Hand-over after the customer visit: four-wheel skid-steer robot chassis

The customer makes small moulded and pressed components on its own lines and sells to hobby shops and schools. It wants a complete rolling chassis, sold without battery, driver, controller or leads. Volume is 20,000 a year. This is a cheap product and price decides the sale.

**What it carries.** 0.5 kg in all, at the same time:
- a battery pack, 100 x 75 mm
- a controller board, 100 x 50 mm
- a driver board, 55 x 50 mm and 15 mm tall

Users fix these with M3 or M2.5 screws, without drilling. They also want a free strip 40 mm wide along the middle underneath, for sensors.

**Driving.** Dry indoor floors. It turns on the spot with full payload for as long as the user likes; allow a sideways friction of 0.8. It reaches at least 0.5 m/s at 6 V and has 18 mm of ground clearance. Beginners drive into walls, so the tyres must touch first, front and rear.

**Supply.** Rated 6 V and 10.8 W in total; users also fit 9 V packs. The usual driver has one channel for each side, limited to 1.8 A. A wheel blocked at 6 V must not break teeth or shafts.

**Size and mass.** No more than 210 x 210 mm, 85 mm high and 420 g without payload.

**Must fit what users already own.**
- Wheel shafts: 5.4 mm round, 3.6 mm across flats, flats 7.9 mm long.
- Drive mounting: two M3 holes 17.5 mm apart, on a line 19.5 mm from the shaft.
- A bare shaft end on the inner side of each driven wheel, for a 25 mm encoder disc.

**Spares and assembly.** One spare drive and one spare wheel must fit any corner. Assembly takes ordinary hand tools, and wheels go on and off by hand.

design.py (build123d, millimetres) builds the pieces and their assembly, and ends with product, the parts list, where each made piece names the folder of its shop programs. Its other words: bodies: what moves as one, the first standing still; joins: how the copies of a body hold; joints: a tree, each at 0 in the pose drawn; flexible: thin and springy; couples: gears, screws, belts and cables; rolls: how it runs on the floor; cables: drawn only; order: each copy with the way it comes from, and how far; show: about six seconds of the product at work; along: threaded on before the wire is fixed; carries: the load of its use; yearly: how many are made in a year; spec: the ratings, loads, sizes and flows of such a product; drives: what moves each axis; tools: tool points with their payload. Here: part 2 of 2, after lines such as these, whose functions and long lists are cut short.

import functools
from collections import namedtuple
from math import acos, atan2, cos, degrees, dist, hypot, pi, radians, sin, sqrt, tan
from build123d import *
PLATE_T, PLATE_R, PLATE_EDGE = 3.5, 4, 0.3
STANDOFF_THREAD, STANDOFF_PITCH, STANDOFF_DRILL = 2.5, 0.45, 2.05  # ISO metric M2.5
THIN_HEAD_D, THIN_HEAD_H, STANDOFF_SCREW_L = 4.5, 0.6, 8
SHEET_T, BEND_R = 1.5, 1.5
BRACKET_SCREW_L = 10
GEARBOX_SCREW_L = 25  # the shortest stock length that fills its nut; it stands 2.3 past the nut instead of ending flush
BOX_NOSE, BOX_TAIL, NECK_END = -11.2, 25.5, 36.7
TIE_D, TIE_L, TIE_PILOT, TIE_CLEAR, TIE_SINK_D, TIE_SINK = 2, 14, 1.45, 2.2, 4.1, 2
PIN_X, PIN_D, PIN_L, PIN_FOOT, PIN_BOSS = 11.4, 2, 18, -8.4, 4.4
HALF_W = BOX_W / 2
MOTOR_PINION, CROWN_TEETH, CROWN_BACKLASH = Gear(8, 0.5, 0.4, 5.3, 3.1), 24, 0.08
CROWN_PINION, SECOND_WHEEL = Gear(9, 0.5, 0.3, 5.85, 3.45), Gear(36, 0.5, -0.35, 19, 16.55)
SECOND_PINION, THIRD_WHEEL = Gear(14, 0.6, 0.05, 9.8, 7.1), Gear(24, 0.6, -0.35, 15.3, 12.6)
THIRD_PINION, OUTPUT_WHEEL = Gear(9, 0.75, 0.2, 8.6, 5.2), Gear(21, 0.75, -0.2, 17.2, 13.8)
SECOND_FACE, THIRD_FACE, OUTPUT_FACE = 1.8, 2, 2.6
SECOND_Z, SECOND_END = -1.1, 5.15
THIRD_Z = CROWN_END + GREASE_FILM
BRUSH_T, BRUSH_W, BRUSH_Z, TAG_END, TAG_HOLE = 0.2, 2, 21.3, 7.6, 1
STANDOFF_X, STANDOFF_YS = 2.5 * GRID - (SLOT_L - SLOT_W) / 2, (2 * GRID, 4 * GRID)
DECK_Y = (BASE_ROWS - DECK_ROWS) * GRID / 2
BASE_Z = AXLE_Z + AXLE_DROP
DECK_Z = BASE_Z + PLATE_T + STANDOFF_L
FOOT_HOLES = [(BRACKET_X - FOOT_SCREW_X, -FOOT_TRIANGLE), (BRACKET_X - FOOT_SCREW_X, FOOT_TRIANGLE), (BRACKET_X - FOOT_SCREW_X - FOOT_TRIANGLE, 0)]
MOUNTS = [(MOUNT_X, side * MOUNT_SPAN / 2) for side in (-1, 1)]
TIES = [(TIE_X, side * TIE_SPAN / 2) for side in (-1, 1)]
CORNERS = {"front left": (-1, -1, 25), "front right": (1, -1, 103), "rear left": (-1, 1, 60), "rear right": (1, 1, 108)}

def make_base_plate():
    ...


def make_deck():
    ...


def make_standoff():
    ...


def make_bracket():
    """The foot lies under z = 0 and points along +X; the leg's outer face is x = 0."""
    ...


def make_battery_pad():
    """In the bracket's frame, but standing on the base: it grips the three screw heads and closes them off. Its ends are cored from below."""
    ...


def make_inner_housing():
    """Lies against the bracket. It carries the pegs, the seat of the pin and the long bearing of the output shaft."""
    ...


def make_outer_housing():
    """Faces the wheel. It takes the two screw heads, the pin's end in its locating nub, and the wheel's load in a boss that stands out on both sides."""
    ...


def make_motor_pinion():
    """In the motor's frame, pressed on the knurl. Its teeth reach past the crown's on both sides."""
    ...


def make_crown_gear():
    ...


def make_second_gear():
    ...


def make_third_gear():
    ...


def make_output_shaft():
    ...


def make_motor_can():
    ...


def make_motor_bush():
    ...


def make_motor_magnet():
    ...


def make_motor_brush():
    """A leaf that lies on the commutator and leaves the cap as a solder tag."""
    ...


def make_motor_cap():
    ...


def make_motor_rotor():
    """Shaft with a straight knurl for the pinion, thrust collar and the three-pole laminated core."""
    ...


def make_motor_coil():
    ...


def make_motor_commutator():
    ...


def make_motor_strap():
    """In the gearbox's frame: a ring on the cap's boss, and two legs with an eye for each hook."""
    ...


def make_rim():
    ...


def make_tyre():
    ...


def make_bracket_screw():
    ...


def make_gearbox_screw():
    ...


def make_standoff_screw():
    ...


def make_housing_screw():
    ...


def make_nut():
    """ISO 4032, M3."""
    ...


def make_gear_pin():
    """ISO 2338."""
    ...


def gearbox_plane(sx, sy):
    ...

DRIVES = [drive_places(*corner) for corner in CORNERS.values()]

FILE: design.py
STANDOFFS = [Pos(sx * STANDOFF_X, y) for y in STANDOFF_YS for sx in (-1, 1)]
FLIP = Rot(180, 0, 0)

if __name__ == "__main__":
    standoff, standoff_screw, nut = make_standoff(), make_standoff_screw(), make_nut()
    bracket, bracket_screw, gearbox_screw = make_bracket(), make_bracket_screw(), make_gearbox_screw()
    inner, outer, housing_screw, pin = make_inner_housing(), make_outer_housing(), make_housing_screw(), make_gear_pin()
    pinion, crown_gear, second_gear, third_gear, shaft = make_motor_pinion(), make_crown_gear(), make_second_gear(), make_third_gear(), make_output_shaft()
    can, bush, magnet, cap, brush = make_motor_can(), make_motor_bush(), make_motor_magnet(), make_motor_cap(), make_motor_brush()
    armature, coil, commutator = make_motor_rotor(), make_motor_coil(), make_motor_commutator()
    strap, rim, tyre, battery_pad = make_motor_strap(), make_rim(), make_tyre(), make_battery_pad()
    assembly = Compound(children=[
        Pos(0, 0, BASE_Z + PLATE_T) * FLIP * make_base_plate(),  # Base plate-1
        Pos(0, DECK_Y, DECK_Z) * make_deck(),  # Deck-1
        *[at * Pos(0, 0, BASE_Z + PLATE_T) * standoff for at in STANDOFFS],  # Standoff
        *[at * Pos(0, 0, BASE_Z) * FLIP * standoff_screw for at in STANDOFFS],  # Standoff screw
        *[at * Pos(0, 0, DECK_Z + PLATE_T) * standoff_screw for at in STANDOFFS],  # Standoff screw
        *[d["bracket"] * bracket for d in DRIVES],  # Bracket
        *[d["bracket"] * Pos(x, y, PLATE_T) * bracket_screw for d in DRIVES for x, y in FOOT_HOLES],  # Bracket screw
        *[d["bracket"] * Pos(x, y, -SHEET_T) * FLIP * nut for d in DRIVES for x, y in FOOT_HOLES],  # Nut
        *[d["box"] * Pos(x, y, HALF_W) * gearbox_screw for d in DRIVES for x, y in MOUNTS],  # Gearbox screw
        *[d["box"] * Pos(x, y, -HALF_W - SHEET_T) * FLIP * nut for d in DRIVES for x, y in MOUNTS],  # Nut
        *[d["box"] * FLIP * inner for d in DRIVES],  # Inner housing
        *[d["box"] * outer for d in DRIVES],  # Outer housing
        *[d["box"] * Pos(x, y, HALF_W - TIE_SINK) * housing_screw for d in DRIVES for x, y in TIES],  # Housing screw
        *[d["box"] * Pos(PIN_X, 0, PIN_FOOT) * pin for d in DRIVES],  # Gear pin
        *[d["crown"] * crown_gear for d in DRIVES],  # Crown gear
        *[d["second"] * second_gear for d in DRIVES],  # Second gear
        *[d["third"] * third_gear for d in DRIVES],  # Third gear
        *[d["output"] * shaft for d in DRIVES],  # Output shaft
        *[d["motor"] * can for d in DRIVES],  # Motor can
        *[d["motor"] * bush for d in DRIVES],  # Motor bush
        *[d["motor"] * Rot(0, 0, turn) * magnet for d in DRIVES for turn in (0, 180)],  # Motor magnet
        *[d["motor"] * cap for d in DRIVES],  # Motor cap
        *[d["motor"] * Pos(0, 0, BRUSH_Z) * Rot(0, turn, 0) * brush for d in DRIVES for turn in (0, 180)],  # Motor brush
        *[d["rotor"] * armature for d in DRIVES],  # Motor rotor
        *[d["rotor"] * Rot(0, 0, turn) * coil for d in DRIVES for turn in (0, 120, 240)],  # Motor coil
        *[d["rotor"] * commutator for d in DRIVES],  # Motor commutator
        *[d["rotor"] * pinion for d in DRIVES],  # Motor pinion
        *[d["box"] * strap for d in DRIVES],  # Motor strap
        *[d["wheel"] * rim for d in DRIVES],  # Rim
        *[d["wheel"] * tyre for d in DRIVES],  # Tyre
        *[d["bracket"] * Pos(0, 0, PLATE_T) * battery_pad for d in DRIVES[:2]],  # Battery pad
    ])


# ---------------------------------------------------------------- product

def copies(name, n, each=1, after=0):
    """The copies of a piece that belong to drive n."""
    return [f"{name}-{after + (n - 1) * each + k}" for k in range(1, each + 1)]


def put(names, way=None, travel=30):
    return {"put": names, "from": list(way), "travel": travel} if way else {"put": names}


bodies, joins, joints, couples, drives, order = {"chassis": ["Base plate-1"]}, [], [], [], [], []
# At 6 V a wheel runs free at 190 rpm on 0.16 A, and its motor stalls on 1.5 A: that is 4 ohm and 5.6 mN m/A. Four moulded meshes pass about 60%.
VOLTS, TOP_VOLTS, RPM, IDLE_AMPS, STALL_AMPS, EFFICIENCY = 6, 9, 190, 0.16, 1.5, 0.6
RATED_AMPS, PEAK_AMPS = 0.45, 0.9  # 0.8 W in the winding, which the can sheds for good; the driver's limit, for seconds
# N m at the wheel: 0.047 rated (a turn on the spot with the payload takes 0.045 at most), 0.12 at peak, and 0.22 stalled at 6 V, which the teeth bear at 40 MPa
RATED, PEAK, STALL = (round(EFFICIENCY * (amps - IDLE_AMPS) * VOLTS * (1 - IDLE_AMPS / STALL_AMPS) / (RPM * pi / 30), 3) for amps in (RATED_AMPS, PEAK_AMPS, STALL_AMPS))
for n, (name, (sx, sy, _)) in enumerate(CORNERS.items(), 1):
    frame = gearbox_plane(sx, sy)
    outboard, inboard, behind = (sx, 0, 0), (-sx, 0, 0), (0, -sy, 0)
    stator = [f"Motor can-{n}", f"Motor bush-{n}", f"Motor cap-{n}", *copies("Motor magnet", n, 2), *copies("Motor brush", n, 2)]
    turning = [f"Motor rotor-{n}", f"Motor commutator-{n}", *copies("Motor coil", n, 3)]
    # From the wheel back to the motor: body, its copies, place along the gearbox, axis, turns for one of the gear before.
    # The second gear runs on the output shaft; its hinge is listed on the chassis, on the same axis
    train = [(f"{name} wheel", [f"Output shaft-{n}", f"Rim-{n}", f"Tyre-{n}"], (0, 0, 0), (1, 0, 0), None),
             (f"{name} third gear", [f"Third gear-{n}"], (PIN_X, 0, THIRD_Z + THIRD_FACE), (1, 0, 0), -OUTPUT_WHEEL.teeth / THIRD_PINION.teeth),
             (f"{name} second gear", [f"Second gear-{n}"], (0, 0, SECOND_Z + SECOND_FACE), (1, 0, 0), -THIRD_WHEEL.teeth / SECOND_PINION.teeth),
             (f"{name} crown gear", [f"Crown gear-{n}"], (PIN_X, 0, 0), (1, 0, 0), -SECOND_WHEEL.teeth / CROWN_PINION.teeth),
             (f"{name} rotor", [f"Motor pinion-{n}", *turning], (BOX_TAIL, 0, 0), (0, -sx * sy, 0), CROWN_TEETH / MOTOR_PINION.teeth)]
    for before, (body, members, at, axis, ratio) in zip([None, *train], train):
        bodies[body] = members
        joints.append({"name": body, "type": "hinge", "on": "chassis", "moves": body, "at": list(frame.from_local_coords(at)), "axis": list(axis)})
        if before:
            couples.append({"follows": body, "drive": before[0], "ratio": ratio, "between": [members[0], before[1][0]]})
    drives.append({"joint": f"{name} wheel", "by": [f"Motor can-{n}", f"Motor rotor-{n}"], "rated": RATED, "peak": PEAK, "speed": RPM * 6, "brake": False})
    joins += [[f"Motor pinion-{n}", f"Motor rotor-{n}", "press"], [f"Gear pin-{n}", f"Inner housing-{n}", "press"], [f"Rim-{n}", f"Output shaft-{n}", "press"],
              [f"Motor strap-{n}", f"Inner housing-{n}", "snap"], [f"Motor strap-{n}", f"Outer housing-{n}", "snap"],  # stretched and hooked on
              [f"Tyre-{n}", f"Rim-{n}", "press"]]  # stretched over the ridges, and held by its own tension
    # The gears and their bearings are greased before the outer half goes on; the grease is no piece here
    order += [{"group": f"{name} motor", "steps": [put(stator + turning), put([f"Motor pinion-{n}"], (0, sy, 0), 10)]},
              {"group": f"{name} drive", "steps": [
                  put([f"Inner housing-{n}"]), put([f"Gear pin-{n}"], outboard), put([f"Crown gear-{n}"], outboard), put([f"Second gear-{n}"], outboard),
                  put([f"Third gear-{n}"], outboard), put([f"Output shaft-{n}"], outboard, 35), put([f"Outer housing-{n}"], outboard),
                  put(copies("Housing screw", n, 2), outboard), put([f"@{name} motor"], behind), put([f"Motor strap-{n}"], behind),
                  put([f"Bracket-{n}"], inboard), put(copies("Gearbox screw", n, 2), outboard), put(copies("Nut", n, 2, 12), inboard, 10)]},
              {"group": f"{name} wheel", "steps": [put([f"Rim-{n}"]), put([f"Tyre-{n}"], outboard)]}]

ABOVE, BELOW = (0, 0, 1), (0, 0, -1)
order += [put(["Base plate-1"]), put(copies("Standoff", 1, 4), ABOVE), put(copies("Standoff screw", 1, 4), BELOW)]
for n, name in enumerate(CORNERS, 1):
    order += [put([f"@{name} drive"], BELOW), put(copies("Bracket screw", n, 3), ABOVE), put(copies("Nut", n, 3), BELOW)]
order += [put(["Deck-1"], ABOVE), put(copies("Standoff screw", 2, 4), ABOVE)]
joins += [[f"Battery pad-{n}", screw, "press"] for n in (1, 2) for screw in copies("Bracket screw", n, 3)]
order += [put([name], ABOVE) for name in copies("Battery pad", 1, 2)]
order += [put([f"@{name} wheel"], (sx, 0, 0)) for name, (sx, _, _) in CORNERS.items()]

MOTOR = f"brushed DC motor, size 130, {VOLTS} to {TOP_VOLTS} V; at {VOLTS} V 9120 rpm and {IDLE_AMPS} A without load, {RATED_AMPS} A rated, {STALL_AMPS} A stalled"
YELLOW, BLACK, WHITE = "#ffcc14 plastic", "#232326 plastic", "#f4f1ea plastic"
PAYLOAD_KG = 0.5
product = {
    "name": "Four-wheel skid-steer robot chassis",
    "yearly": 20000,
    "pieces": {
        "Base plate": {"folder": "base_plate", "material": "ABS", "finish": BLACK},
        "Deck": {"folder": "deck", "material": "ABS", "finish": BLACK},
        "Standoff": {"folder": "standoff", "material": "brass C360", "finish": "brass"},
        "Bracket": {"folder": "bracket", "material": "mild steel S235", "finish": "black paint"},
        "Battery pad": {"folder": "battery_pad", "material": "TPU", "finish": BLACK},
        "Inner housing": {"folder": "inner_housing", "material": "ABS", "finish": YELLOW},
        "Outer housing": {"folder": "outer_housing", "material": "ABS", "finish": YELLOW},
        "Motor pinion": {"folder": "motor_pinion", "material": "acetal (POM)", "finish": WHITE},
        "Crown gear": {"folder": "crown_gear", "material": "acetal (POM)", "finish": WHITE},
        "Second gear": {"folder": "second_gear", "material": "acetal (POM)", "finish": WHITE},
        "Third gear": {"folder": "third_gear", "material": "acetal (POM)", "finish": WHITE},
        "Output shaft": {"folder": "output_shaft", "material": "acetal (POM)", "finish": WHITE},
        "Motor strap": {"folder": "motor_strap", "material": "TPU", "finish": "#e3e6e8 plastic", "flexible": True},
        "Rim": {"folder": "rim", "material": "ABS", "finish": YELLOW},
        "Tyre": {"folder": "tyre", "material": "rubber NR", "finish": "black rubber"},
        "Motor can": {"bought": MOTOR, "material": "steel DC01", "finish": "zinc steel", "grams": 5},
        "Motor bush": {"bought": MOTOR, "material": "sintered bronze", "finish": "bronze", "grams": 0.2},
        "Motor magnet": {"bought": MOTOR, "material": "ferrite", "finish": "dark grey paint", "grams": 2.3},
        "Motor cap": {"bought": MOTOR, "material": "PA6", "finish": BLACK, "grams": 1},
        "Motor brush": {"bought": MOTOR, "material": "phosphor bronze", "finish": "copper", "grams": 0.05},
        "Motor rotor": {"bought": MOTOR, "material": "electrical steel M400-50A", "finish": "steel", "grams": 4.3},  # laminations on a hard steel shaft
        "Motor coil": {"bought": MOTOR, "material": "copper", "finish": "copper", "grams": 0.6},
        "Motor commutator": {"bought": MOTOR, "material": "copper", "finish": "copper", "grams": 0.2},  # three segments on a plastic core
        "Gear pin": {"bought": f"ISO2338 {PIN_D}x{PIN_L}"},
        "Housing screw": {"bought": f"TAPPING {TIE_D}x{TIE_L}"},
        "Bracket screw": {"bought": f"ISO4762 M3x{BRACKET_SCREW_L}", "finish": "blackened steel"},
        "Gearbox screw": {"bought": f"ISO4762 M3x{GEARBOX_SCREW_L}", "finish": "blackened steel"},
        "Nut": {"bought": "ISO4032 M3", "finish": "blackened steel"},
        "Standoff screw": {"bought": f"thin-head cross-recess screw M2.5x{STANDOFF_SCREW_L}", "material": "steel", "finish": "blackened steel", "grams": 0.35,
                           "threads": [{"male": True, "d": STANDOFF_THREAD, "pitch": STANDOFF_PITCH, "from": [0, 0, 0], "to": [0, 0, -STANDOFF_SCREW_L]}]},
    },
    "bodies": bodies,
    "joins": joins,
    "joints": joints,
    "couples": couples,
    "drives": drives,
    "rolls": {"along": [0, -1, 0], "wheels": [[f"{name} wheel", f"Tyre-{n}"] for n, name in enumerate(CORNERS, 1)]},
    "tools": [{"on": "Base plate-1", "at": [0, 0, BASE_Z + PLATE_T], "payload_kg": PAYLOAD_KG}],
    "carries": [{"on": ["Base plate-1"], "newtons": PAYLOAD_KG * 9.81}],
    # The kit has no battery, driver or switch, and its motors carry no leads: its circuit ends at the two solder tags of each motor.
    # Rail: 6 to 9 V from the buyer's battery, 1.8 A rated and 3.6 A at peak, through a 10 A switch (the stop) and a 4 A slow fuse to a dual H-bridge.
    # Left channel: the tags of motors 1 and 3 in parallel. Right channel: those of motors 2 and 4.
    # Stalled at 9 V a motor would take 2.25 A, so each channel and its 22 AWG leads must bear 4.5 A. The bridge limits each channel to 1.8 A, braking and reversing too.
    # Each motor needs a resettable fuse against a blocked wheel; it is still to be chosen, to hold 0.45 A and trip at 0.9 A. There is no brake, encoder or sensor.
    "cables": [],
    "order": order,
    "show": [{"move": {"roll": 250}, "seconds": 2}, {"move": {"roll": -150}, "seconds": 2.5}, {"move": {"roll": 0}, "seconds": 1.5}],
    "spec": {"size": [186, 190, 79], "grams": 386, "volts": VOLTS, "watts": round(len(CORNERS) * VOLTS * RATED_AMPS, 1),
             "loads": [{"joint": "front left wheel", "newton_metres": STALL}]},
}
